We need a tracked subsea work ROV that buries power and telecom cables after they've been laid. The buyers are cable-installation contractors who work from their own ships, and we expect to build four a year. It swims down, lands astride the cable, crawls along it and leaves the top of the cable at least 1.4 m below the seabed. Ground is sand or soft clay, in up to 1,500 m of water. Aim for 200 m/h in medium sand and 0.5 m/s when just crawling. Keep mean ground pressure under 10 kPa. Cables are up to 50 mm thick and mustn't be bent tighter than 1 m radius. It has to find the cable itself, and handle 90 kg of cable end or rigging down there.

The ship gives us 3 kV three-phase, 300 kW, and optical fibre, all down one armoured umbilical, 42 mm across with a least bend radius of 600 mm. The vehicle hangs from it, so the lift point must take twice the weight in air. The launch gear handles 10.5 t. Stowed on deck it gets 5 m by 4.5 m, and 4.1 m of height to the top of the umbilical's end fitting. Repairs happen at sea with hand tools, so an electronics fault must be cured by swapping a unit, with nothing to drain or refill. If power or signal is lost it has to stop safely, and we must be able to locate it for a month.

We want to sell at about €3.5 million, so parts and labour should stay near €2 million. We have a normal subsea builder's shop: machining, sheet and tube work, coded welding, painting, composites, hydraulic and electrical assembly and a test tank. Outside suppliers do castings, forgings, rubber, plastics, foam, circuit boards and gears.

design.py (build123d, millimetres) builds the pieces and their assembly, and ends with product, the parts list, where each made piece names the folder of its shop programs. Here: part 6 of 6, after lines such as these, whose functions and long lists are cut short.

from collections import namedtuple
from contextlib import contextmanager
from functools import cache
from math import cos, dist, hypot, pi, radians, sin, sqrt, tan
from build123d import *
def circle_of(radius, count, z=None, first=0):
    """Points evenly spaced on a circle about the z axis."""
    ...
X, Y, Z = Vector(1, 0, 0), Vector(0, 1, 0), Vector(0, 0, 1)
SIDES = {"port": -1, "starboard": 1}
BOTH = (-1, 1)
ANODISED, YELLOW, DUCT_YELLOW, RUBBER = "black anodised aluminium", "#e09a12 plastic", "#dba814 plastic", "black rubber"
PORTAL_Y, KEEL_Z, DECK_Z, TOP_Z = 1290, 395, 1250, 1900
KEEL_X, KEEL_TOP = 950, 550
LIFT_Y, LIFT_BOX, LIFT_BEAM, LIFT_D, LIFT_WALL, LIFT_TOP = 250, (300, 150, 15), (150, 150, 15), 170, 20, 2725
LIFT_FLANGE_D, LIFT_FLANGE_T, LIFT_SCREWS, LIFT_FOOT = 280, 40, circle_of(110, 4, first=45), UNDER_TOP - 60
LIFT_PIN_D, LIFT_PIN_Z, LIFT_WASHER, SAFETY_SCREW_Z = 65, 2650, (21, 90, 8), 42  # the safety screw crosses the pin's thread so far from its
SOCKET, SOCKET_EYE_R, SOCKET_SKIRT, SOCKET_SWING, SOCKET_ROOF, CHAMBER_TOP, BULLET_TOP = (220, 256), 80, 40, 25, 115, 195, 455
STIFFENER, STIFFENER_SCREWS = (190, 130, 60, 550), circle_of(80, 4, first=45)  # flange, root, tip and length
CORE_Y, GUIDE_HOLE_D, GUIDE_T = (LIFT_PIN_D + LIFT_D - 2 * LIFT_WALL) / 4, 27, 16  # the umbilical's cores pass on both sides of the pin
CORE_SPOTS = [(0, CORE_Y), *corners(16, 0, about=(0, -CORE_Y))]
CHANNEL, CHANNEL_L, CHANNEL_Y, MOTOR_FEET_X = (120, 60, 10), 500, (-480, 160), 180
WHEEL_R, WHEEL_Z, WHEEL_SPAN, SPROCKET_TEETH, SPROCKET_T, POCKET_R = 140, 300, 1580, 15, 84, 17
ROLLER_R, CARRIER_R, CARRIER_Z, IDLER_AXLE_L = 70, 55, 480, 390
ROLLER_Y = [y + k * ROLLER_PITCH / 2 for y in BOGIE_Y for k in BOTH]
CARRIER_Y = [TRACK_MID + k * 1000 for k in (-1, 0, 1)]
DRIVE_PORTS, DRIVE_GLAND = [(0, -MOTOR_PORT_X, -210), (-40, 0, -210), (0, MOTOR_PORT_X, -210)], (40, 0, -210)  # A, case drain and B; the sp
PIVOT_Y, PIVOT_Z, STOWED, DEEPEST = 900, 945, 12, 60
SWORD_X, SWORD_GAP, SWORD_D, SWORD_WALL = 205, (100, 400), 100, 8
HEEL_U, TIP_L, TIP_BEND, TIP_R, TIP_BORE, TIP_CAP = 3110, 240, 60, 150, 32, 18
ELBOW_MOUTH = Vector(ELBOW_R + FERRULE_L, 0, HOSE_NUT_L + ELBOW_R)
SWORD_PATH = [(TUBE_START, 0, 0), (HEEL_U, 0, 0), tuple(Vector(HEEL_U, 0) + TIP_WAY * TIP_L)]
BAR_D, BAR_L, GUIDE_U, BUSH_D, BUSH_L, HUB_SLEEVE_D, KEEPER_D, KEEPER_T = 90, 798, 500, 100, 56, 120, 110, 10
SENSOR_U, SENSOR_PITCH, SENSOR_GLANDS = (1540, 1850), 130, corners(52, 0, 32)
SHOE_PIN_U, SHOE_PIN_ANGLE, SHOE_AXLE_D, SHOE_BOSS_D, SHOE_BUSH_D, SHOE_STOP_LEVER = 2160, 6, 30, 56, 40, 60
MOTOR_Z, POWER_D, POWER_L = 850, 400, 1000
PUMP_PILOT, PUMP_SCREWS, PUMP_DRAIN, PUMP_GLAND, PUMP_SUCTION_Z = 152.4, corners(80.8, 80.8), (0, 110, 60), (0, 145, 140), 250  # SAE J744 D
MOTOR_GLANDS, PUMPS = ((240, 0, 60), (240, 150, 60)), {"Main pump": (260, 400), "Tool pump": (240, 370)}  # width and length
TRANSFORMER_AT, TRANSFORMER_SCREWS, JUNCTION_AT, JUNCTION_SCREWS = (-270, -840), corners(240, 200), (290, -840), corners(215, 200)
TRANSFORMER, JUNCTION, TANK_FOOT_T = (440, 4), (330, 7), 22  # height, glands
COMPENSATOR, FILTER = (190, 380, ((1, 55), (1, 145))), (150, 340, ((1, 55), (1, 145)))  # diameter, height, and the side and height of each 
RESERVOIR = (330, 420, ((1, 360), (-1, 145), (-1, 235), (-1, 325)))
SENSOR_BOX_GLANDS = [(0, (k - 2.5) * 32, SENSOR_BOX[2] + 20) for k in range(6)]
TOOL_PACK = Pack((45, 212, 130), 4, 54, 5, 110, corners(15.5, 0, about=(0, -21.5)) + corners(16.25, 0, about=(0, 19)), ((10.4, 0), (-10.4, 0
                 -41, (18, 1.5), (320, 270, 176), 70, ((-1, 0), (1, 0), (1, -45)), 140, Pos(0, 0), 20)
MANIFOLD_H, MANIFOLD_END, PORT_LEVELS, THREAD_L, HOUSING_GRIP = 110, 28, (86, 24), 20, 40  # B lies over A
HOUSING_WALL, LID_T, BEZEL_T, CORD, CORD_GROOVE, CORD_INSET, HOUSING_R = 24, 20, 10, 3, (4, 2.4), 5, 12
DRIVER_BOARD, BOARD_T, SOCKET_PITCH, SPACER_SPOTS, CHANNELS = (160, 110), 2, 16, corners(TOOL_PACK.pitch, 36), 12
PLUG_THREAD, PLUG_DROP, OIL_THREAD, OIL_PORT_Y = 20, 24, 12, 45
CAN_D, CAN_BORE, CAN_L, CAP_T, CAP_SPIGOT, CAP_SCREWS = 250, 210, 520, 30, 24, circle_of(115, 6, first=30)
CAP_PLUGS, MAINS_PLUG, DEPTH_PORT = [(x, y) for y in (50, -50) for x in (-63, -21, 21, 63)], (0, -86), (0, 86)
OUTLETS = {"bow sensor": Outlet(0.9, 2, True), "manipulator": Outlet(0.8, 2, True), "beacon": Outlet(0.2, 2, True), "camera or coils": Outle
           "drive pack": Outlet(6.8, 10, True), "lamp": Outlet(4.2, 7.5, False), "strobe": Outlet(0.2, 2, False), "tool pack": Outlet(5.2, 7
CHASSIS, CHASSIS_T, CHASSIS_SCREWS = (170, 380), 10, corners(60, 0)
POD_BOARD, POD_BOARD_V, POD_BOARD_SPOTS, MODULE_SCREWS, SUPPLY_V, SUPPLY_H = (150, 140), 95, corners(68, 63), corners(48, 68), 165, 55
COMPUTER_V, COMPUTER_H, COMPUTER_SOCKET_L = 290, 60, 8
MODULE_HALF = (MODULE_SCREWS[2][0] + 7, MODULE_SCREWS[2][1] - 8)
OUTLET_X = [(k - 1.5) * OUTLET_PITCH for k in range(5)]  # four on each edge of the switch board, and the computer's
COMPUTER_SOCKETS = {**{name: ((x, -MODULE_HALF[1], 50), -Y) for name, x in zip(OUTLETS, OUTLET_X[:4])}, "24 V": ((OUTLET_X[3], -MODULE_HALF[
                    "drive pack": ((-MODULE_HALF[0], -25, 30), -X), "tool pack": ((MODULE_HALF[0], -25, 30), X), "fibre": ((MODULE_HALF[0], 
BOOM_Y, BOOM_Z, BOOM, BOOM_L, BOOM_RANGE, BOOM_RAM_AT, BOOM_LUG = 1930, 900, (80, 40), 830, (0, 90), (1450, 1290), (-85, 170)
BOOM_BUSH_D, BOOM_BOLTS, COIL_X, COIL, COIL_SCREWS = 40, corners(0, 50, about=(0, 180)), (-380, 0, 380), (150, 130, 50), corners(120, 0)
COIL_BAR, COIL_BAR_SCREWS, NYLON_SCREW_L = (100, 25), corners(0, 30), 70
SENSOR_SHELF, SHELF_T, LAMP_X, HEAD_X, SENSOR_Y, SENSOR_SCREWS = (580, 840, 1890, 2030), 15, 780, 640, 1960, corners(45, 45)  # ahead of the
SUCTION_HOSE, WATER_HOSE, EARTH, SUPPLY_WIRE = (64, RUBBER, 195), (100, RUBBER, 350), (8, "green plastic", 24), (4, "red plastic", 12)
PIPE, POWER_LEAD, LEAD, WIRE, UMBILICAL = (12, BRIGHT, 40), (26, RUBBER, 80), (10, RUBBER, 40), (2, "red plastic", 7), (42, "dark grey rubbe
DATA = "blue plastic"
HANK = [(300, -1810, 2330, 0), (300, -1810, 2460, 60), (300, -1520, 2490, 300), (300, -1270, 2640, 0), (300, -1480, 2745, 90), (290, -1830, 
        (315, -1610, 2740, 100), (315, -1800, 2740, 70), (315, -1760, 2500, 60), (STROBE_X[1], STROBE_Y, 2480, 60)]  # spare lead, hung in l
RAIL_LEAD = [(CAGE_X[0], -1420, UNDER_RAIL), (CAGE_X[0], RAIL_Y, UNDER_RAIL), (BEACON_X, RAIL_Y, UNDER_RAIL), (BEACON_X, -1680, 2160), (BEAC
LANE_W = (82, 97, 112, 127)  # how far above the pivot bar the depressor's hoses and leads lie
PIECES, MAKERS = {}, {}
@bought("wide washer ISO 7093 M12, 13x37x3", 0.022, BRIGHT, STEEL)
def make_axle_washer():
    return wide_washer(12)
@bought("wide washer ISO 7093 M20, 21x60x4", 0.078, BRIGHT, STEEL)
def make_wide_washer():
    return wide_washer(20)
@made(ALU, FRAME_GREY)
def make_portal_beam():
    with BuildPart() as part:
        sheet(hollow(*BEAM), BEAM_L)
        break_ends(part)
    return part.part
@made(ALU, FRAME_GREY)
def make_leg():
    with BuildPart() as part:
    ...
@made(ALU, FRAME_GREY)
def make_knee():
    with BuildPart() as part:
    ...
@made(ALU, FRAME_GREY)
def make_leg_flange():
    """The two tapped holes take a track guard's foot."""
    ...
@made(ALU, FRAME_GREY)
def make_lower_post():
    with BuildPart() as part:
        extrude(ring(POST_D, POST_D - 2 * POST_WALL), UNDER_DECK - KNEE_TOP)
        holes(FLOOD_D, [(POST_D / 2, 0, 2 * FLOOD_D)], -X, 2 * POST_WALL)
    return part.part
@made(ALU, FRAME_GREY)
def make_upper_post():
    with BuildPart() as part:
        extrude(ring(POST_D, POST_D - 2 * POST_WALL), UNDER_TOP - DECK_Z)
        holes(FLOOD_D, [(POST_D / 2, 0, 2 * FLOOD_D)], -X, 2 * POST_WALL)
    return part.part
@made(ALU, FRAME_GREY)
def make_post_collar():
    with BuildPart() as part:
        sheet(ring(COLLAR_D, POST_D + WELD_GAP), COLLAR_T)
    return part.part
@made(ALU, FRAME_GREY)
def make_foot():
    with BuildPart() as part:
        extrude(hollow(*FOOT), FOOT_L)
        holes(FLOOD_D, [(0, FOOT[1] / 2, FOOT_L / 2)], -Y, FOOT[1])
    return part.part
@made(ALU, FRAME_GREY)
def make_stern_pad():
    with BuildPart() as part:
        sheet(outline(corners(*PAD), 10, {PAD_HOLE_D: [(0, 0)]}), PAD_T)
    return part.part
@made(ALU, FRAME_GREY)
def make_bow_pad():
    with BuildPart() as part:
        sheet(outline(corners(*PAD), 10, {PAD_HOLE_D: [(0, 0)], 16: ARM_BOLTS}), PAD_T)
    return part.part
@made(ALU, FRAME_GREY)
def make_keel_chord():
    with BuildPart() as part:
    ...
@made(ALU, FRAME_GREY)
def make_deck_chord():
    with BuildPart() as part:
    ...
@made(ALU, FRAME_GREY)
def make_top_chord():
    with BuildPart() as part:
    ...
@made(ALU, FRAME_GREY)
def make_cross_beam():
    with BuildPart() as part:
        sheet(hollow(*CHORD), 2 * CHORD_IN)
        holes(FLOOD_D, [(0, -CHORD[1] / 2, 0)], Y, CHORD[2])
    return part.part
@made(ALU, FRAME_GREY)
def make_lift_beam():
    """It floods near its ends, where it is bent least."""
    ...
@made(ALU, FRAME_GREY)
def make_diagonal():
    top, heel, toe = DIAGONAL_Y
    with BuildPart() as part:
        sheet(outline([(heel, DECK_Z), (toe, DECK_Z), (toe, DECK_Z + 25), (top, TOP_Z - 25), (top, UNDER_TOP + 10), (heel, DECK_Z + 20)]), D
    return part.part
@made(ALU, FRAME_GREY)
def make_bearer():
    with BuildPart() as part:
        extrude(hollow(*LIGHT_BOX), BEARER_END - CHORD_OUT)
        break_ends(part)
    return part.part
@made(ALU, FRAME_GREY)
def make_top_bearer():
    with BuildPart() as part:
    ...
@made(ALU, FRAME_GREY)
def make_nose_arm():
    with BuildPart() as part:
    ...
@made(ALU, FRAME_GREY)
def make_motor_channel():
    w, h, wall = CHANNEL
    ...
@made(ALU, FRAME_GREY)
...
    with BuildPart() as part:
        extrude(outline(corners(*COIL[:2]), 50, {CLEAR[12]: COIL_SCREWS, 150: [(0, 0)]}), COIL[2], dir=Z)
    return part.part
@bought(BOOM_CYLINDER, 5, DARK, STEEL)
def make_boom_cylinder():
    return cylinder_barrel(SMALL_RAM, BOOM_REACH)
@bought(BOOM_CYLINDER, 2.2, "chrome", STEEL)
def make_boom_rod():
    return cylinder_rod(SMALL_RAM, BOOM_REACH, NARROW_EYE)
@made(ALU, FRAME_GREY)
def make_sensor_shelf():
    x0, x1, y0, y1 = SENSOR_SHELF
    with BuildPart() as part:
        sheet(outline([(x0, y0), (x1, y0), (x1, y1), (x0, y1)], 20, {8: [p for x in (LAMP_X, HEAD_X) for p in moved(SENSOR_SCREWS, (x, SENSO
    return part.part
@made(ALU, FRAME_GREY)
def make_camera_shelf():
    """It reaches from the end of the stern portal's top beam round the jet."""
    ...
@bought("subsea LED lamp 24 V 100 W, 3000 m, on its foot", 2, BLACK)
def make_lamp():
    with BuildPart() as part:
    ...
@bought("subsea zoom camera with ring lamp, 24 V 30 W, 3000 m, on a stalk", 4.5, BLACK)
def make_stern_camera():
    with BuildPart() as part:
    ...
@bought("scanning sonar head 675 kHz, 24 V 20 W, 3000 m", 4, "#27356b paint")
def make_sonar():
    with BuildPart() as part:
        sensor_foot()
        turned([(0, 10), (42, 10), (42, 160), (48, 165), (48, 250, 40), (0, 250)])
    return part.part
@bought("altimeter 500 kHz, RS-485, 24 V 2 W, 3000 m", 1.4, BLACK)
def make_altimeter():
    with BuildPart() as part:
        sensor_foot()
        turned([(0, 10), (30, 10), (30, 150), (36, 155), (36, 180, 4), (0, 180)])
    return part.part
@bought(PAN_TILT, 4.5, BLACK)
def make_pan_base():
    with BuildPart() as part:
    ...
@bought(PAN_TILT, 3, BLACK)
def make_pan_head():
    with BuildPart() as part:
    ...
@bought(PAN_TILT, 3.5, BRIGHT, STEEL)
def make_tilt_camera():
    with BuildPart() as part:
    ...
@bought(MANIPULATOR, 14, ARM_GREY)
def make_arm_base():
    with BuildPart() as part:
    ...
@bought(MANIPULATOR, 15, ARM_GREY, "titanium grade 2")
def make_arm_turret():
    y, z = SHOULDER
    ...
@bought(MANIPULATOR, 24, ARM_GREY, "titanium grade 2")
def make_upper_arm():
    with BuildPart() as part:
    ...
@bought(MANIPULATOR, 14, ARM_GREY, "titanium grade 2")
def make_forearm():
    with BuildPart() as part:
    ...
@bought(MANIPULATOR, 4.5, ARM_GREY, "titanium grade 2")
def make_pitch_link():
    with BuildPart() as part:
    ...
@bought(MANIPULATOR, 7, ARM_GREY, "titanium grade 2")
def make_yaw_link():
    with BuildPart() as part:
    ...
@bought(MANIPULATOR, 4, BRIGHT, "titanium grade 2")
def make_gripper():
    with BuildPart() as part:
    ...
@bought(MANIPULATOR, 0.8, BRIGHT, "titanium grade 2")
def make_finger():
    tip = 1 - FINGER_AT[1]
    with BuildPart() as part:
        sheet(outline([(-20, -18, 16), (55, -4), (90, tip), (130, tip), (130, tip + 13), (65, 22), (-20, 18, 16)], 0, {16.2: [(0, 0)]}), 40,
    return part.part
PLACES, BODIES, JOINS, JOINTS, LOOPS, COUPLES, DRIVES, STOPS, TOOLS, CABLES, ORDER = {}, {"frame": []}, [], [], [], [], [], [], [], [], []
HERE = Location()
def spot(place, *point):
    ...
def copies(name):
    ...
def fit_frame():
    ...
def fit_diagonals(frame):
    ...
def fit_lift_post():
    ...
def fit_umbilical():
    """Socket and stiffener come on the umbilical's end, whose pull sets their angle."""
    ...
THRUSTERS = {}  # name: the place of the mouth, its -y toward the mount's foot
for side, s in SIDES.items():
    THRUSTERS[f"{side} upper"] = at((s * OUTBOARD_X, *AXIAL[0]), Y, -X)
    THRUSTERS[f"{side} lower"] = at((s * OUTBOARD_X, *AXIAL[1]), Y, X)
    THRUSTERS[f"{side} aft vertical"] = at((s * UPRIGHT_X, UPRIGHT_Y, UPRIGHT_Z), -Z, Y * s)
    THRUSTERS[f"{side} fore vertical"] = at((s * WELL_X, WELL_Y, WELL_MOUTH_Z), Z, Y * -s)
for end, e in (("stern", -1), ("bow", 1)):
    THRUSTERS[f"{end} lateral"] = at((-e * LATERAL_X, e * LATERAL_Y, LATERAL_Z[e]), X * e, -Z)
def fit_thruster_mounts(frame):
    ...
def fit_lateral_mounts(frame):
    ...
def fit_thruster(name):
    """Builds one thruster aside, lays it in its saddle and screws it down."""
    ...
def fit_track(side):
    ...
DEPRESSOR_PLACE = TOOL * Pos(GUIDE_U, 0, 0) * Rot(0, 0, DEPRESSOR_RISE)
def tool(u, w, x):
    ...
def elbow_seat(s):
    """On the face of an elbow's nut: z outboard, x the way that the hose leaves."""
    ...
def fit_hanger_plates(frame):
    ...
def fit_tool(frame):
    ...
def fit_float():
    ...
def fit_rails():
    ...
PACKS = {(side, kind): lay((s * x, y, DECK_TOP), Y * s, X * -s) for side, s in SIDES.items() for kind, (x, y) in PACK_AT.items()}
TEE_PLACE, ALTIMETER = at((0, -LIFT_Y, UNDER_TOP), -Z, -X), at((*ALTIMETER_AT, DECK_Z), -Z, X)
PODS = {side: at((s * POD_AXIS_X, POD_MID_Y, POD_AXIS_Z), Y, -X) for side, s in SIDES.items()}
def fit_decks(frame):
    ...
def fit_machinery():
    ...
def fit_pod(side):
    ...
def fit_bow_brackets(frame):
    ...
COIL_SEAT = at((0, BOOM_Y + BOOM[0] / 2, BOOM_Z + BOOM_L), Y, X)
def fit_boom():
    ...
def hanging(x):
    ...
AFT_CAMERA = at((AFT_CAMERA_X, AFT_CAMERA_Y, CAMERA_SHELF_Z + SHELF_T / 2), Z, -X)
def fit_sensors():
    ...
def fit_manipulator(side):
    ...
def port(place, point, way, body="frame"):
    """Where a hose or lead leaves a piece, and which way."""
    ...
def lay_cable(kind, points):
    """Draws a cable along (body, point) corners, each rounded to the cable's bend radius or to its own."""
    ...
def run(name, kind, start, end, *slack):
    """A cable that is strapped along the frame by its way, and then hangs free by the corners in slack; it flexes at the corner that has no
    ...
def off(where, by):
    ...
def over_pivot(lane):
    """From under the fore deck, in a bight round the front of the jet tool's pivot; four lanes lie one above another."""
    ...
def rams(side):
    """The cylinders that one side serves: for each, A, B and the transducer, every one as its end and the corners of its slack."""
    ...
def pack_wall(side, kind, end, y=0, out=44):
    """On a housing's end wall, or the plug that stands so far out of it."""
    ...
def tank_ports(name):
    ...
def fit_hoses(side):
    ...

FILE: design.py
def fit_leads():
    junction, transformer = tank_ports("Termination box"), tank_ports("Transformer")
    # In the socket's chamber the umbilical parts into three oil-filled hoses: the cores of each motor, and those of the transformer with the fibres
    roof, socket = LIFT_PIN_Z + CHAMBER_TOP, "umbilical socket"
    lay_cable(UMBILICAL, [(socket, Vector(0, 0, z)) for z in (roof, roof + 1200)])
    for n, (lane, mouth) in enumerate(zip(CORE_SPOTS, circle_of(16, 3, first=90))):
        bends = [("frame", Vector(*lane, LIFT_FOOT - GUIDE_T - POWER_LEAD[2])), ("frame", Vector(*lane, LIFT_PIN_Z + 25)), (None, Vector(*mouth, LIFT_TOP + 25), 200)]
        run(f"umbilical cores {n + 1}", POWER_LEAD, junction[4 + n], port(HERE, (*mouth, roof), -Z, socket), *bends)
    run("transformer feed", POWER_LEAD, junction[0], transformer[3])
    # Earth straps, from each 3 kV housing to one of the screws that hold it on the frame
    tanks = [(PLACES[name][0], (x - 30, y, 110), (x, y, TANK_FOOT_T + 12)) for name, (x, y) in (("Termination box", JUNCTION_SCREWS[1]), ("Transformer", TRANSFORMER_SCREWS[1]))]
    span = (CHANNEL_Y[1] - CHANNEL_Y[0]) / 2
    for place, stud, head in tanks + [(place, (124, span, -150), (MOTOR_FEET_X, span, KEEL_TOP + CHANNEL[1] + 35 - MOTOR_Z)) for place in PLACES["Power motor"]]:
        lay_cable(EARTH, [("frame", spot(place, *p)) for p in (stud, (*head[:2], stud[2]), head)])
    for k, (side, s) in enumerate(SIDES.items()):
        plugs = {name: port(PODS[side], (*p, CAN_L / 2 + CAP_T + 44), Z) for name, p in zip((*OUTLETS, "mains"), (*CAP_PLUGS, MAINS_PLUG))}
        run(f"{side} motor", POWER_LEAD, junction[1 + k], port(PLACES["Power motor"][k], MOTOR_GLANDS[0], X))
        run(f"{side} pod", LEAD, plugs["mains"], transformer[1 + k])
        run(f"{side} drive pack", LEAD, plugs["drive pack"], pack_wall(side, "drive", s))
        run(f"{side} tool pack", LEAD, plugs["tool pack"], pack_wall(side, "tool", -s))
        run(f"{side} track speed", LEAD, pack_wall(side, "drive", -s), port(PLACES["Final drive"][k], DRIVE_GLAND, -Z))
        run(f"{side} pump control", LEAD, pack_wall(side, "tool", *TOOL_PACK.plugs[2]), port(PLACES["Tool pump"][k], PUMP_GLAND, Y))
        run(f"{side} lamp", LEAD, plugs["lamp"], port(PLACES["Lamp"][k], (0, -55, 80), -Y))
        run(f"{side} bow sensor", LEAD, plugs["bow sensor"], port(hanging(s * HEAD_X), (0, -45 if k else -42, 45), -Y))
        run(f"{side} manipulator", LEAD, plugs["manipulator"], port(PLACES["Arm base"][k], (0, 12, 125), Z))
        run(f"{side} beacon", LEAD, plugs["beacon"], port(PLACES["Acoustic beacon"][k], (0, 0, -200), -Z), *[("frame", Vector(p)) for p in RAIL_LEAD if k])
        run(f"{side} strobe", LEAD, plugs["strobe"], port(PLACES["Strobe"][k], (0, 0, -190), -Z), *[("frame", Vector(p[:3]), p[3]) for p in HANK if k])

        # The sensor bus runs from the tool pack over the oil vessels to the hub, which gathers the cylinders' transducers
        bus, hub = pack_wall(side, "tool", s), [port(PLACES["Sensor hub"][k], p, Z) for p in SENSOR_BOX_GLANDS]
        vessels = (("Compensator", 2 * k + 1, COMPENSATOR), ("Compensator", 2 * k, COMPENSATOR), ("Oil filter", 2 * k, FILTER), ("Reservoir", k, RESERVOIR), ("Oil filter", 2 * k + 1, FILTER))
        for n, (name, which, size) in enumerate(vessels, 1):
            enters, leaves = (port(PLACES[name][which], p, Z) for p in canister_glands(*size)[::-s])
            run(f"{side} oil sensors {n}", LEAD, bus, enters)
            bus = leaves
        run(f"{side} hub", LEAD, bus, hub.pop(0))
        for name, lines in rams(side).items():
            run(f"{name} transducer", LEAD, hub.pop(0), *lines[2])
        if k:
            run("altimeter", LEAD, hub.pop(0), port(ALTIMETER, (0, 30, 60), Y))
            coil = lambda x, way: port(COIL_SEAT * Pos(x, 0, COIL_BAR[1] + COIL[2] / 2), way * (COIL[0] if way.X else COIL[1]), way, "boom")
            for x, next_x in zip(COIL_X, COIL_X[1:]):
                lay_cable(LEAD, [coil(x, X)[:2], coil(next_x, -X)[:2]])
            end = coil(0, Y)
            run("search coils", LEAD, plugs["camera or coils"], end, ("frame", Vector(0, PORTAL_Y, BOOM_Z - 130)), (None, Vector(0, end[1].Y, BOOM_Z - 130), 130))
        else:
            run("stern camera", LEAD, plugs["camera or coils"], port(AFT_CAMERA, (0, -60, 75), -Y))
            gland = lambda n, end: port(PLACES["Cable sensor"][n], SENSOR_GLANDS[end], X * BOTH[end], "depressor")
            probe, over = port(PLACES["Cable probe"][0], (-25, 0, SENSOR_GLANDS[0][2]), -X, "shoe"), lambda u, w: spot(DEPRESSOR_PLACE, SHOE_PIN_U + u, w, 0)
            lay_cable(LEAD, [gland(0, 1)[:2], gland(1, 0)[:2]])
            lay_cable(LEAD, [gland(1, 1)[:2], ("depressor", off(gland(1, 1), 25)), (None, over(-130, 170), 130), ("shoe", over(40, 130)), ("shoe", off(probe, 70)), probe[:2]])
            bight = [("carriage", tool(GUIDE_U - 60, LANE_W[3], 0).position), (None, tool(GUIDE_U + 90, LANE_W[3] + 50, 0).position, 150), ("depressor", off(gland(0, 0), SENSOR_U[0] - 330))]
            run("depressor sensors", LEAD, hub.pop(0), gland(0, 0), *over_pivot(3), *bight)


def fit_wires():
    """Inside the housings: from the connectors to the boards, and from the boards to the coils."""
    for (_, kind), place in PACKS.items():
        pack, (coil_d, coil_z) = PACK_KINDS[kind], DRIVE_COIL if kind == "drive" else TOOL_COIL
        inside = lambda *points: lay_cable(WIRE, [("frame", spot(place, *p)) for p in points])
        on_board = lambda x, y: tuple((pack.board * Pos(x, y)).position)[:2]
        board, wall, stud = MANIFOLD_H + pack.spacer + BOARD_T, pack.housing[0] / 2 - HOUSING_WALL, MANIFOLD_H + pack.housing[2] - PLUG_DROP
        sockets = [on_board((n - (CHANNELS / 2 - 1) / 2) * SOCKET_PITCH, k * (DRIVER_BOARD[1] / 2 - 8)) for n in range(CHANNELS // 2) for k in BOTH]
        to_plug = lambda e, y, socket, high: inside((e * wall, y, stud), (e * (wall - 15), y, stud), (e * (wall - 45), y, high), (*socket, high), (*socket, board))
        for k in BOTH:
            for e in BOTH:
                to_plug(e, (3 + 1.5 * (k != e)) * k, on_board(k * (DRIVER_BOARD[0] / 2 - 7), 2 * e), board + 27 + 2 * k)
            row = sorted((p for p in sockets if p[1] * k > 0), key=lambda p: (round(p[0]), abs(p[1]) * (pack.board.position.X - p[0])))
            for n, (x, socket) in enumerate(zip(stations(pack), row[(len(row) - pack.count) // 2:])):
                high, y = board + 16 + 3 * min(n, pack.count - 1 - n), k * (pack.valve[1] / 2 - 25)
                inside((*socket, board), (*socket, high), (x, y, high), (x, y, MANIFOLD_H + coil_z + coil_d / 2))
        for e, y in pack.plugs[2:]:
            to_plug(e, y, sockets[-2], board + 22)


def fit_pod_wires(chassis):
    """In the chassis's own x, v and height. Each load has a feed and a return to its plug on the switch board, and most a screened data line to the computer."""
    tray, board, rim = chassis * Pos(0, 0, CHASSIS_T / 2), 12 + BOARD_T, CHASSIS[0] / 2 + 5
    inside = lambda finish, *points, kind=WIRE: lay_cable((kind[0], finish, kind[2]), [("frame", spot(tray, *p)) for p in points])
    stud_at = lambda x, y: (x, 24 - CAP_T - CAP_SPIGOT - CHASSIS_T, y - CHASSIS_T / 2)
    round_edge = lambda stud, e, v, high: (stud, (stud[0], v, stud[2]), (e * rim, v, -22), (e * rim, v, high))
    sockets = {name: tuple(Vector(p) + way * COMPUTER_SOCKET_L + Y * COMPUTER_V) for name, (p, way) in COMPUTER_SOCKETS.items()}
    near, far = (POD_BOARD_V + k * (POD_BOARD[1] / 2 - 8) for k in BOTH)
    inlet, lead_colours = POD_BOARD[0] / 2 - 7, list(zip(BOTH, (WIRE[1], RUBBER)))
    for n, ((name, outlet), plug) in enumerate(zip(OUTLETS.items(), CAP_PLUGS)):
        (x, v, z), lane, e, inner = stud_at(*plug), OUTLET_X[n % 4], BOTH[n % 4 // 2], n % 4 in (1, 2)
        for j, finish in lead_colours:
            if z > 0:
                inside(finish, (x + 2.5 * j, v, z), (x + 2.5 * j, 10, z), (lane + 2.5 * j, 70, z), (lane + 2.5 * j, far, z), (lane + 2.5 * j, far, board))
            else:
                order = 2 * inner + (j == e)
                edge = round_edge((x - 2.5 * j, v, z), e, 12 + 5 * order, 24 + 4 * order)
                inside(finish, *edge, (lane - 2.5 * j, near, edge[-1][2]), (lane - 2.5 * j, near, board))
        if outlet.data and z > 0:
            inside(DATA, (x, v, z + 5), (x, 10, z + 5), (lane, 70, z + 5), sockets[name])
        elif outlet.data:
            inside(DATA, *round_edge((x, v, z - 5), e, *sockets[name][1:]), sockets[name])
    x, v, z = stud_at(*MAINS_PLUG)
    inside(YELLOW, *round_edge((x + 5, v, z), 1, *sockets["fibre"][1:]), sockets["fibre"])
    inside(EARTH[1], (x - 5, v, z), (x - 5, 15, z), (x - 5, 15, -CHASSIS_T))
    x_end, v_end, high = sockets["bus"]
    inside(DATA, (inlet, POD_BOARD_V, board), (inlet, POD_BOARD_V, high), (x_end + 15, far + 20, high), (x_end + 15, v_end, high), sockets["bus"])
    inside(DATA, stud_at(*DEPTH_PORT), (0, COMPUTER_V, stud_at(*DEPTH_PORT)[2]), sockets["depth"])
    for j, finish in lead_colours:  # 230 V to the supply, 24 V from it to the board, and from the board to the computer
        low, pin, (lane, end, high) = -CHASSIS_T - SUPPLY_H / 2, POD_BOARD_V - 3.6 * j, sockets["24 V"]
        inside(finish, (x, v, z + 3 * j), (x, 30, z + 3 * j), (x, 70, low + 3 * j), (x, SUPPLY_V - MODULE_HALF[1], low + 3 * j))
        inside(finish, (-MODULE_HALF[0], pin + 25, low), (-rim - 2, pin + 25, low), (-rim - 2, pin, 40), (-inlet, pin, 40), (-inlet, pin, board), kind=SUPPLY_WIRE)
        inside(finish, (OUTLET_X[4] + 2.5 * j, far, board), (OUTLET_X[4] + 2.5 * j, far, high), (lane + 2.5 * j, far + 20, high), (lane + 2.5 * j, end, high))


def fit_all():
    frame = fit_frame()
    for weld_on in (fit_lateral_mounts, fit_decks, fit_diagonals, fit_thruster_mounts, fit_hanger_plates, fit_bow_brackets):
        weld_on(frame)
    fit_lift_post()
    fit_tool(frame)
    fit_machinery()
    fit_sensors()
    for name in THRUSTERS:
        fit_thruster(name)
    fit_boom()
    for side in SIDES:
        fit_manipulator(side)
        fit_track(side)
    fit_float()
    for side in SIDES:
        fit_pod(side)
    fit_rails()
    fit_umbilical()


def fit_cables():
    for side in SIDES:
        fit_hoses(side)
    fit_leads()
    fit_wires()
    for chassis in PLACES["Chassis"]:
        fit_pod_wires(chassis)


def show():
    both = lambda moves: {f"{side} {name}": value for side in SIDES for name, value in moves.items()}
    thrust = lambda turns: {f"{name} thruster": 360 * turns for name in THRUSTERS}
    crawl = lambda turn: both({"track": turn, **{f"road roller {n}": turn * WHEEL_R / ROLLER_R for n in range(1, len(ROLLER_Y) + 1)}, **{f"carrier roller {n}": turn * WHEEL_R / CARRIER_R for n in range(1, len(CARRIER_Y) + 1)}})
    arms = both({"azimuth": 0, "shoulder": -75, "elbow": 95, "wrist pitch": 30, "jaw": 45})
    return [
        {"move": {**thrust(3), "detector boom": BOOM_RANGE[1], **arms, "camera tilt": 30}, "seconds": 2},
        {"move": {**thrust(5), "sword lift": DEEPEST - STOWED, **both({"sword spacing": 45, "wrist yaw": 30, "wrist roll": 180, "jaw": 0}), "camera pan": 45}, "seconds": 2},
        {"move": {**crawl(360), "depressor": 10, "shoe": 20, **both({"sword spacing": -45}), "port azimuth": 30, "starboard azimuth": -30}, "seconds": 2, "steady": True},
    ]


if __name__ == "__main__":
    fit_all()
    fit_cables()
    assembly = Compound(children=[
        *copies("Portal beam"),  # Portal beam
        *copies("Leg"),  # Leg
        *copies("Knee"),  # Knee
        *copies("Leg flange"),  # Leg flange
        *copies("Lower post"),  # Lower post
        *copies("Foot"),  # Foot
        *copies("Stern pad"),  # Stern pad
        *copies("Upper post"),  # Upper post
        *copies("Post collar"),  # Post collar
        *copies("Keel chord"),  # Keel chord
        *copies("Deck chord"),  # Deck chord
        *copies("Top chord"),  # Top chord
        *copies("Bow pad"),  # Bow pad
        *copies("Motor channel"),  # Motor channel
        *copies("Bearer"),  # Bearer
        *copies("Top bearer"),  # Top bearer
        *copies("Nose arm"),  # Nose arm
        *copies("Cross beam"),  # Cross beam
        *copies("Lift beam"),  # Lift beam
        *copies("Lift box"),  # Lift box
        *copies("Stern lug"),  # Stern lug
        *copies("Stern block"),  # Stern block
        *copies("Stern tube"),  # Stern tube
        *copies("Clamp post"),  # Clamp post
        *copies("Outboard arm"),  # Outboard arm
        *copies("Lateral strut"),  # Lateral strut
        *copies("Mount foot"),  # Mount foot
        *copies("Thruster mount"),  # Thruster mount
        *copies("Mount saddle"),  # Mount saddle
        *copies("Aft deck"),  # Aft deck
        *copies("Fore deck"),  # Fore deck
        *copies("Side deck"),  # Side deck
        *copies("Pod saddle"),  # Pod saddle
        *copies("Fill panel"),  # Fill panel
        *copies("Diagonal"),  # Diagonal
        *copies("Stand post"),  # Stand post
        *copies("Stand arm"),  # Stand arm
        *copies("Well post"),  # Well post
        *copies("Ram hanger"),  # Ram hanger
        *copies("Pivot hanger"),  # Pivot hanger
        *copies("Hanger boss"),  # Hanger boss
        *copies("Hanger gusset"),  # Hanger gusset
        *copies("Boom bracket"),  # Boom bracket
        *copies("Sensor shelf"),  # Sensor shelf
        *copies("Camera shelf"),  # Camera shelf
        *copies("Lift post"),  # Lift post
        *copies("Lift flange"),  # Lift flange
        *copies("Screw M12x55"),  # Screw M12x55
        *copies("Core guide"),  # Core guide
        *copies("Guide screw"),  # Guide screw
        *copies("Anode"),  # Anode
        *copies("Screw M8x16"),  # Screw M8x16
        *copies("Hanger bush"),  # Hanger bush
        *copies("Pivot bar"),  # Pivot bar
        *copies("Screw M12x50"),  # Screw M12x50
        *copies("Depressor arm"),  # Depressor arm
        *copies("Depressor root"),  # Depressor root
        *copies("Depressor hub"),  # Depressor hub
        *copies("Shoe boss"),  # Shoe boss
        *copies("Shoe bush"),  # Shoe bush
        *copies("Depressor fork"),  # Depressor fork
        *copies("Shoe floor"),  # Shoe floor
        *copies("Bar bush"),  # Bar bush
        *copies("Set screw M8x12"),  # Set screw M8x12
        *copies("Shoe axle"),  # Shoe axle
        *copies("Screw M10x20"),  # Screw M10x20
        *copies("Cable sensor"),  # Cable sensor
        *copies("Screw M6x16"),  # Screw M6x16
        *copies("Cable probe"),  # Cable probe
        *copies("Centre plate"),  # Centre plate
        *copies("Set screw M8x16"),  # Set screw M8x16
        *copies("Depressor cylinder"),  # Depressor cylinder
        *copies("Depressor rod"),  # Depressor rod
        *copies("Long pin"),  # Long pin
        *copies("Washer M20"),  # Washer M20
        *copies("Nut M20"),  # Nut M20
        *copies("Short pin"),  # Short pin
        *copies("Header"),  # Header
        *copies("Header floor"),  # Header floor
        *copies("Port header"),  # Port header
        *copies("Hose tail"),  # Hose tail
        *copies("Port cutter tube"),  # Port cutter tube
        *copies("Cutter tube"),  # Cutter tube
        *copies("Port sword tube"),  # Port sword tube
        *copies("Sword tube"),  # Sword tube
        *copies("Sword web"),  # Sword web
        *copies("Cutter cap"),  # Cutter cap
        *copies("Tip gusset"),  # Tip gusset
        *copies("Backwash nozzle"),  # Backwash nozzle
        *copies("Sword root"),  # Sword root
        *copies("Sword sleeve"),  # Sword sleeve
        *copies("Sword brace"),  # Sword brace
        *copies("Hose end"),  # Hose end
        *copies("Hose elbow"),  # Hose elbow
        *copies("Jet nozzle"),  # Jet nozzle
        *copies("Heel nozzle"),  # Heel nozzle
        *copies("Carriage cheek"),  # Carriage cheek
        *copies("Spacing cylinder"),  # Spacing cylinder
        *copies("Spacing rod"),  # Spacing rod
        *copies("Screw M10x35"),  # Screw M10x35
        *copies("Bolt M16x45"),  # Bolt M16x45
        *copies("Keeper"),  # Keeper
        *copies("Screw M12x30"),  # Screw M12x30
        *copies("Lift cylinder"),  # Lift cylinder
        *copies("Lift rod"),  # Lift rod
        *copies("Transformer"),  # Transformer
        *copies("Screw M12x35"),  # Screw M12x35
        *copies("Termination box"),  # Termination box
        *copies("Tee block"),  # Tee block
        *copies("Screw M8x55"),  # Screw M8x55
        *copies("Water pump"),  # Water pump
        *copies("Power motor"),  # Power motor
        *copies("Bolt M16x60"),  # Bolt M16x60
        *copies("Main pump"),  # Main pump
        *copies("Screw M20x55"),  # Screw M20x55
        *copies("Tool pump"),  # Tool pump
        *copies("Washer M16"),  # Washer M16
        *copies("Nut M16"),  # Nut M16
        *copies("Sensor hub"),  # Sensor hub
        *copies("Oil filter"),  # Oil filter
        *copies("Screw M10x30"),  # Screw M10x30
        *copies("Reservoir"),  # Reservoir
        *copies("Drain block"),  # Drain block
        *copies("Screw M10x60"),  # Screw M10x60
        *copies("Compensator"),  # Compensator
        *copies("Pod tube"),  # Pod tube
        *copies("Connector cap"),  # Connector cap
        *copies("Pod seal"),  # Pod seal
        *copies("Bulkhead connector"),  # Bulkhead connector
        *copies("Depth sensor"),  # Depth sensor
        *copies("Chassis foot"),  # Chassis foot
        *copies("Chassis"),  # Chassis
        *copies("Screw M6x20"),  # Screw M6x20
        *copies("Computer"),  # Computer
        *copies("Screw M4x12"),  # Screw M4x12
        *copies("Chassis disc"),  # Chassis disc
        *copies("Screw M5x20"),  # Screw M5x20
        *copies("Short spacer"),  # Short spacer
        *copies("Switch board"),  # Switch board
        *copies("Screw M4x8"),  # Screw M4x8
        *copies("Blind cap"),  # Blind cap
        *copies("Power supply"),  # Power supply
        *copies("Pod anode"),  # Pod anode
        *copies("Screw M8x25"),  # Screw M8x25
        *copies("Screw M8x45"),  # Screw M8x45
        *copies("Pod strap"),  # Pod strap
        *copies("Screw M10x50"),  # Screw M10x50
        *copies("Drive manifold"),  # Drive manifold
        *copies("Drive valve"),  # Drive valve
        *copies("Screw M6x40"),  # Screw M6x40
        *copies("Drive spacer"),  # Drive spacer
        *copies("Valve board"),  # Valve board
        *copies("Drive housing"),  # Drive housing
        *copies("Drive seal"),  # Drive seal
        *copies("Relief valve"),  # Relief valve
        *copies("Screw M6x55"),  # Screw M6x55
        *copies("Drive lid"),  # Drive lid
        *copies("Drive bezel"),  # Drive bezel
        *copies("Screw M6x45"),  # Screw M6x45
        *copies("Main fitting"),  # Main fitting
        *copies("Hose flange"),  # Hose flange
        *copies("Blank flange"),  # Blank flange
        *copies("Flange seal"),  # Flange seal
        *copies("Screw M10x40"),  # Screw M10x40
        *copies("Port seal"),  # Port seal
        *copies("Small port seal"),  # Small port seal
        *copies("Gallery plug"),  # Gallery plug
        *copies("Drive fitting"),  # Drive fitting
        *copies("Screw M10x130"),  # Screw M10x130
        *copies("Manifold"),  # Manifold
        *copies("Valve stack"),  # Valve stack
        *copies("Screw M5x120"),  # Screw M5x120
        *copies("Tall spacer"),  # Tall spacer
        *copies("Valve housing"),  # Valve housing
        *copies("Housing seal"),  # Housing seal
        *copies("Valve lid"),  # Valve lid
        *copies("Lid bezel"),  # Lid bezel
        *copies("Tool fitting"),  # Tool fitting
        *copies("Pipe clamp"),  # Pipe clamp
        *copies("Screw M6x35"),  # Screw M6x35
        *copies("Fill coupling"),  # Fill coupling
        *copies("Pan base"),  # Pan base
        *copies("Pan head"),  # Pan head
        *copies("Tilt camera"),  # Tilt camera
        *copies("Sonar"),  # Sonar
        *copies("Lamp"),  # Lamp
        *copies("Stern camera"),  # Stern camera
        *copies("Altimeter"),  # Altimeter
        *copies("Thruster pod"),  # Thruster pod
        *copies("Shaft seal"),  # Shaft seal
        *copies("Seal seat"),  # Seal seat
        *copies("Propeller shaft"),  # Propeller shaft
        *copies("Bearing inner ring"),  # Bearing inner ring
        *copies("Bearing outer ring"),  # Bearing outer ring
        *copies("Key"),  # Key
        *copies("Spider"),  # Spider
        *copies("Bearing spacer"),  # Bearing spacer
        *copies("Thruster motor"),  # Thruster motor
        *copies("Thruster motor shaft"),  # Thruster motor shaft
        *copies("Spigot seal"),  # Spigot seal
        *copies("Screw M10x120"),  # Screw M10x120
        *copies("Propeller"),  # Propeller
        *copies("Duct"),  # Duct
        *copies("Duct guard"),  # Duct guard
        *copies("Duct screw"),  # Duct screw
        *copies("Guard screw"),  # Guard screw
        *copies("Boom arm"),  # Boom arm
        *copies("Boom lug"),  # Boom lug
        *copies("Boom bush"),  # Boom bush
        *copies("Bolt M16x80"),  # Bolt M16x80
        *copies("Coil bar"),  # Coil bar
        *copies("Nylon screw"),  # Nylon screw
        *copies("Search coil"),  # Search coil
        *copies("Boom cylinder"),  # Boom cylinder
        *copies("Boom rod"),  # Boom rod
        *copies("Arm base"),  # Arm base
        *copies("Arm turret"),  # Arm turret
        *copies("Upper arm"),  # Upper arm
        *copies("Forearm"),  # Forearm
        *copies("Pitch link"),  # Pitch link
        *copies("Yaw link"),  # Yaw link
        *copies("Gripper"),  # Gripper
        *copies("Finger"),  # Finger
        *copies("Screw M16x45"),  # Screw M16x45
        *copies("Inner track plate"),  # Inner track plate
        *copies("Track spacer"),  # Track spacer
        *copies("Outer track plate"),  # Outer track plate
        *copies("Take up lug"),  # Take up lug
        *copies("Drive rib"),  # Drive rib
        *copies("Stern cheek"),  # Stern cheek
        *copies("Outrigger cheek"),  # Outrigger cheek
        *copies("Outrigger web"),  # Outrigger web
        *copies("Outrigger top"),  # Outrigger top
        *copies("Guard foot"),  # Guard foot
        *copies("Screw M10x25"),  # Screw M10x25
        *copies("Track guard"),  # Track guard
        *copies("Final drive"),  # Final drive
        *copies("Final drive hub"),  # Final drive hub
        *copies("Screw M16x40"),  # Screw M16x40
        *copies("Sprocket drum"),  # Sprocket drum
        *copies("Sprocket"),  # Sprocket
        *copies("Washer M12"),  # Washer M12
        *copies("Screw M12x200"),  # Screw M12x200
        *copies("Thrust plate"),  # Thrust plate
        *copies("Idler"),  # Idler
        *copies("Idler axle"),  # Idler axle
        *copies("Bolt M16x140"),  # Bolt M16x140
        *copies("Thrust washer"),  # Thrust washer
        *copies("Carrier roller"),  # Carrier roller
        *copies("Track pin"),  # Track pin
        *copies("Wide washer"),  # Wide washer
        *copies("Bogie plate"),  # Bogie plate
        *copies("Bogie bush"),  # Bogie bush
        *copies("Road axle"),  # Road axle
        *copies("Road roller"),  # Road roller
        *copies("Axle washer"),  # Axle washer
        *copies("Bolt M16x65"),  # Bolt M16x65
        *copies("Track belt"),  # Track belt
        *copies("Aft float"),  # Aft float
        *copies("Float insert"),  # Float insert
        *copies("Float anchor"),  # Float anchor
        *copies("Stud M20x230"),  # Stud M20x230
        *copies("Stud M20x180"),  # Stud M20x180
        *copies("Side tread"),  # Side tread
        *copies("Fore float"),  # Fore float
        *copies("Stern tread"),  # Stern tread
        *copies("Nose tread"),  # Nose tread
        *copies("Cage rail"),  # Cage rail
        *copies("Cage upright"),  # Cage upright
        *copies("Cage strut"),  # Cage strut
        *copies("Rail foot"),  # Rail foot
        *copies("Beacon shelf"),  # Beacon shelf
        *copies("Cage eye"),  # Cage eye
        *copies("Hoop"),  # Hoop
        *copies("Hoop foot"),  # Hoop foot
        *copies("Strobe bridge"),  # Strobe bridge
        *copies("Screw M12x40"),  # Screw M12x40
        *copies("Strobe"),  # Strobe
        *copies("Acoustic beacon"),  # Acoustic beacon
        *copies("Bow rail"),  # Bow rail
        *copies("Handrail"),  # Handrail
        *copies("Handrail post"),  # Handrail post
        *copies("Screw M12x80"),  # Screw M12x80
        *copies("Umbilical socket"),  # Umbilical socket
        *copies("Bend stiffener"),  # Bend stiffener
        *copies("Lift pin"),  # Lift pin
        *copies("Lift washer"),  # Lift washer
        *copies("Screw M6x30"),  # Screw M6x30
        *copies("Nut M6"),  # Nut M6
    ])
    product = {
        "name": "Tracked jet-trenching ROV", "yearly": 4,

        "pieces": {name: PIECES[name] for name in PLACES}, "bodies": BODIES, "joins": JOINS, "joints": JOINTS, "loops": LOOPS, "couples": COUPLES, "stops": STOPS,
        # It weighs about 1.2 t in the sea, and hovers level with its aft vertical thrusters at two thirds of their thrust and the fore ones at a little over half.
        "drives": DRIVES, "tools": TOOLS, "order": ORDER, "show": show(), "balances": True,
        "digs": [name for body in ("port sword", "starboard sword", "depressor", "shoe") for name in BODIES[body]],
        # 3 kV, three phases, 73 A: umbilical, termination box with its fuses, two power motors (36 A each) and the transformer (1 A). Each has its own cores, with starter, breaker and earth-fault trip on the ship.
        # Earth: the umbilical's armour and earth core, straps from the 3 kV housings to the frame, and a wire to each pod's chassis.
        # 230 V, 2.6 A a pod: transformer, 6 A breaker, power supply; in one lead with earth and the fibre to the computer. The transformer's insulation monitor opens both breakers.
        # 24 V, 21 A a pod: power supply, 30 A fuse, switch board. There drive pack (10 A), tool pack and lamp (7.5 A), search coils or stern camera (3 A), camera or sonar, manipulator, beacon and strobe (2 A)
        # each have a fuse of their own and a MOSFET in the feed, so that a flooded lead takes only itself out and is dead when off. The computer's outlet has a 3 A fuse and no switch.
        # Data: the fibre ends at the computer. Its six isolated ports reach both valve packs, manipulator, beacon, camera or sonar, and search coils or stern camera through their connectors; a seventh, the switch board.
        # 24 V, 7 A a drive pack and 5 A a tool pack: 15 A fuse, valve board, one MOSFET for each coil (twelve of 1.1 A; eight of 0.8 A and the tool pump's control); commands come by RS-485.
        # Sensors, 24 V and RS-485: a drive pack reads its track's speed sensor. From a tool pack the bus runs over the oil vessels' sensors to the hub, which reads the lift and spacing transducers of its side,
        # to port also those of depressor and boom, the cable sensors and the probe, and to starboard the altimeter. Each pod's computer reads the depth sensor in its cap.
        # Oil, 250 bar, each side: the main pump gives 324 l/min through its filter to the drive pack (five thrusters at 88 l/min and the track at 32) and on to the tool pack, whose valves reduce it to 210 bar or less.
        # Hovering takes 140 l/min, which leaves two more thrusters their full 176; the computer meters out no more than the pump gives, the vertical thrusters' share first.
        # The tool pump gives up to 252 l/min through its own filter straight to the water pump's motor, which takes 210. It idles while the vehicle swims, and the main pump swashes back at the motor's 150 kW.
        # Water: each pump, 5,000 l/min at 7 bar, through hose and header to one sword's nozzles, where 5 bar are left.
        # Stop: the button on the ship opens the 3 kV contactors, and a lost fibre link turns off every MOSFET. The valves then centre, their counterbalance valves hold the cylinders, the tool pumps idle, and the track brakes close.
        # The acoustic beacons and the strobes go on, on their own batteries.
        "cables": CABLES,
        "spec": {"size": [None, None, LIFT_PIN_Z + BULLET_TOP + STIFFENER[3]], "grams": 9500000, "volts": 3000, "watts": 300000, "ip": 68,
                 "loads": [{"in": "Sword tube-1", "bar": 7}, {"in": "Port sword tube-1", "bar": 7}, {"in": "Manifold-1", "bar": 250}, {"in": "Drive manifold-1", "bar": 250}],
                 "flows": [{"of": "water", "bar": 7, "bore": TIP_BORE - 2, "in": spot(elbow_seat(s), *(ELBOW_MOUTH - X * SWORD_WALL)), "out": spot(tool(0, 0, s * SWORD_X), *SWORD_PATH[-1])} for s in BOTH]},
        "carries": [{"on": ["Aft deck-1", "Fore deck-1"], "newtons": 5000}],
    }
